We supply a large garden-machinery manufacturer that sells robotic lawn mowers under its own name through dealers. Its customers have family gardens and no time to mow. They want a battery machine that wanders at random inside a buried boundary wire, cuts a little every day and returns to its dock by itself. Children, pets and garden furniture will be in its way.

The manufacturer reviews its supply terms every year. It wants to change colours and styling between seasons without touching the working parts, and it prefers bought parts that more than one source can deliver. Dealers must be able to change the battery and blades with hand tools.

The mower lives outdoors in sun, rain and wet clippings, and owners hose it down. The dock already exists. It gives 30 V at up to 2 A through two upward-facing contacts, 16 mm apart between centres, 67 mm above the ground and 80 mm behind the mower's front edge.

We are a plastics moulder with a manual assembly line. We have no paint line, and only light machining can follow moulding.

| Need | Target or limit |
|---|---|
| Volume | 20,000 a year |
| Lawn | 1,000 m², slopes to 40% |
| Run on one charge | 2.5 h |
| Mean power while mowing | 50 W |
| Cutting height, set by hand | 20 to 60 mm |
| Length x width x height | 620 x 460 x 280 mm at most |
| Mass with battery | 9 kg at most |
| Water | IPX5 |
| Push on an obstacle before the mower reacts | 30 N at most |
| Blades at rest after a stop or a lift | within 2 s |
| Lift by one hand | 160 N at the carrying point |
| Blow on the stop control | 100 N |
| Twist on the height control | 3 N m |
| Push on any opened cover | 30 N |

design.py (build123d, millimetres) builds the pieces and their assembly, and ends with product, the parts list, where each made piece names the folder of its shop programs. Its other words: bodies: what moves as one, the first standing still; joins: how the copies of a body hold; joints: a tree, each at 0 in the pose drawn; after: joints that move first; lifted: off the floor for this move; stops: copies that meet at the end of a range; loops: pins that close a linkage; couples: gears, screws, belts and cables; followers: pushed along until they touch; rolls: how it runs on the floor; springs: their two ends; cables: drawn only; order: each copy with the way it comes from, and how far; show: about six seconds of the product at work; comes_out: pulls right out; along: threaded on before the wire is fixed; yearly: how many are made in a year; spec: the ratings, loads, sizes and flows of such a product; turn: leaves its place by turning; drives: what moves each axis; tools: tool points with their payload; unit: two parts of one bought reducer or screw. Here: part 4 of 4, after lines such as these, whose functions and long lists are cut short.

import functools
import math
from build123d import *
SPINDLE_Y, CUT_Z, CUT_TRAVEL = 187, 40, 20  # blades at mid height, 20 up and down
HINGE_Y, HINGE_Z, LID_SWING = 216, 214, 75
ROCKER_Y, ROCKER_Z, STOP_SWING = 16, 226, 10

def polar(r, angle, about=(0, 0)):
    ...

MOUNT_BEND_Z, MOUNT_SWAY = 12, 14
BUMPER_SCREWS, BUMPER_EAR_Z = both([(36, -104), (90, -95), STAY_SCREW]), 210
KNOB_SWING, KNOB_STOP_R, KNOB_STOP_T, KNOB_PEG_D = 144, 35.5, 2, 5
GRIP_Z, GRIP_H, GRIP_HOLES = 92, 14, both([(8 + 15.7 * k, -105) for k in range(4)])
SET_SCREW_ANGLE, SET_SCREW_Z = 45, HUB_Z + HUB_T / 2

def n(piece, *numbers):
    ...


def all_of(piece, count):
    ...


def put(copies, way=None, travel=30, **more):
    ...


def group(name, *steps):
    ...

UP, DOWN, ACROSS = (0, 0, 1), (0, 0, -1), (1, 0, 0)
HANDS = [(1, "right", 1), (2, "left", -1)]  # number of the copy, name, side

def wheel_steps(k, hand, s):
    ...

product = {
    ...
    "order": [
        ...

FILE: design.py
        group("battery board", put("Battery board-1"), put("Pack plug-1", UP, 10)),
        group("battery", put("Cell holder-1"), put(all_of("Cell", 14), UP, 40), put("Cell holder-2", UP, 40), put(n("Holder screw", 1, 2), DOWN, 50), put(n("Holder screw", 3, 4), UP, 50),
              put([*n("Square link", 1, 3, 4), "End link-2"], UP, 10), put([*n("Square link", 2, 5), "Long link-1", "End link-1"], DOWN, 10),
              put("Pack floor-1", DOWN, 10), put(all_of("Pack floor screw", 2), DOWN, 15), put("@battery board", UP, 10), put("Pack lid-1", UP, 25), put(all_of("Battery board screw", 2), UP, 25)),
        group("hatch", put("Hatch-1"), put(["Battery pad-1", "Hatch gasket-1"], UP, 15)), put("@battery", DOWN, 95), put("@hatch", DOWN, 15), put(all_of("Hatch screw", 4), DOWN),
        put("Blade guard-1", DOWN), put(all_of("Guard screw", 4), DOWN), put("Blade hub-1", DOWN), put("Set screw-1", (*polar(1, SET_SCREW_ANGLE), 0), 20),
        group("disc", put("Blade disc-1"), put(all_of("Disc insert", 4), DOWN, 10)), put("@disc", DOWN, 15), put(all_of("Disc screw", 4), DOWN, 15),
        put(all_of("Blade", 4), DOWN, 10), put(all_of("Blade screw", 4), DOWN, 15),
        *(step for hand in HANDS for step in wheel_steps(*hand)),
        group("shell", put("Shell-1"), put("Top cover-1", UP, 60), put(all_of("Ball socket", 4) + all_of("Shell magnet", 2), DOWN), put(all_of("Magnet screw", 2), DOWN),
              put("Rear bumper-1", DOWN), put(all_of("Bumper screw", len(BUMPER_SCREWS)), DOWN)),
        put("@shell", UP, 220),
    ],
    "show": [
        {"move": {"stop": STOP_SWING}, "seconds": 0.3}, {"move": {"lid": LID_SWING}, "seconds": 0.6},
        {"move": {"height knob": -KNOB_SWING}, "seconds": 0.9}, {"move": {"lid": 0}, "seconds": 0.5}, {"move": {"stop": 0}, "seconds": 0.2},
        {"move": {"roll": 500, "spindle": 2160}, "seconds": 2, "steady": True},
        {"move": {"shell mount 1": MOUNT_SWAY, "spindle": 2520}, "seconds": 0.3, "steady": True},
        {"move": {"roll": 300, "shell mount 1": 0, "right swivel": 180, "left swivel": 180, "spindle": 3600}, "seconds": 1.2, "steady": True},
    ],
    "spec": {"size": [408, 552, 250], "grams": 8000, "volts": 25.2, "watts": 50, "ip": 5, "run_hours": 2.5,
             "work": [{"drive": "height knob", "by": "hand", "out": "cutting height", "travel": 2 * CUT_TRAVEL, "newtons": 11}],
             "loads": [{"joint": "lid", "newtons": 30}, {"joint": "stop", "newtons": 100}, {"joint": "height knob", "newton_metres": 3},
                       {"on": "Rear grip-1", "newtons": 160, "way": UP, "at": [0, GRIP_HOLES[0][1], GRIP_Z]}]},
}
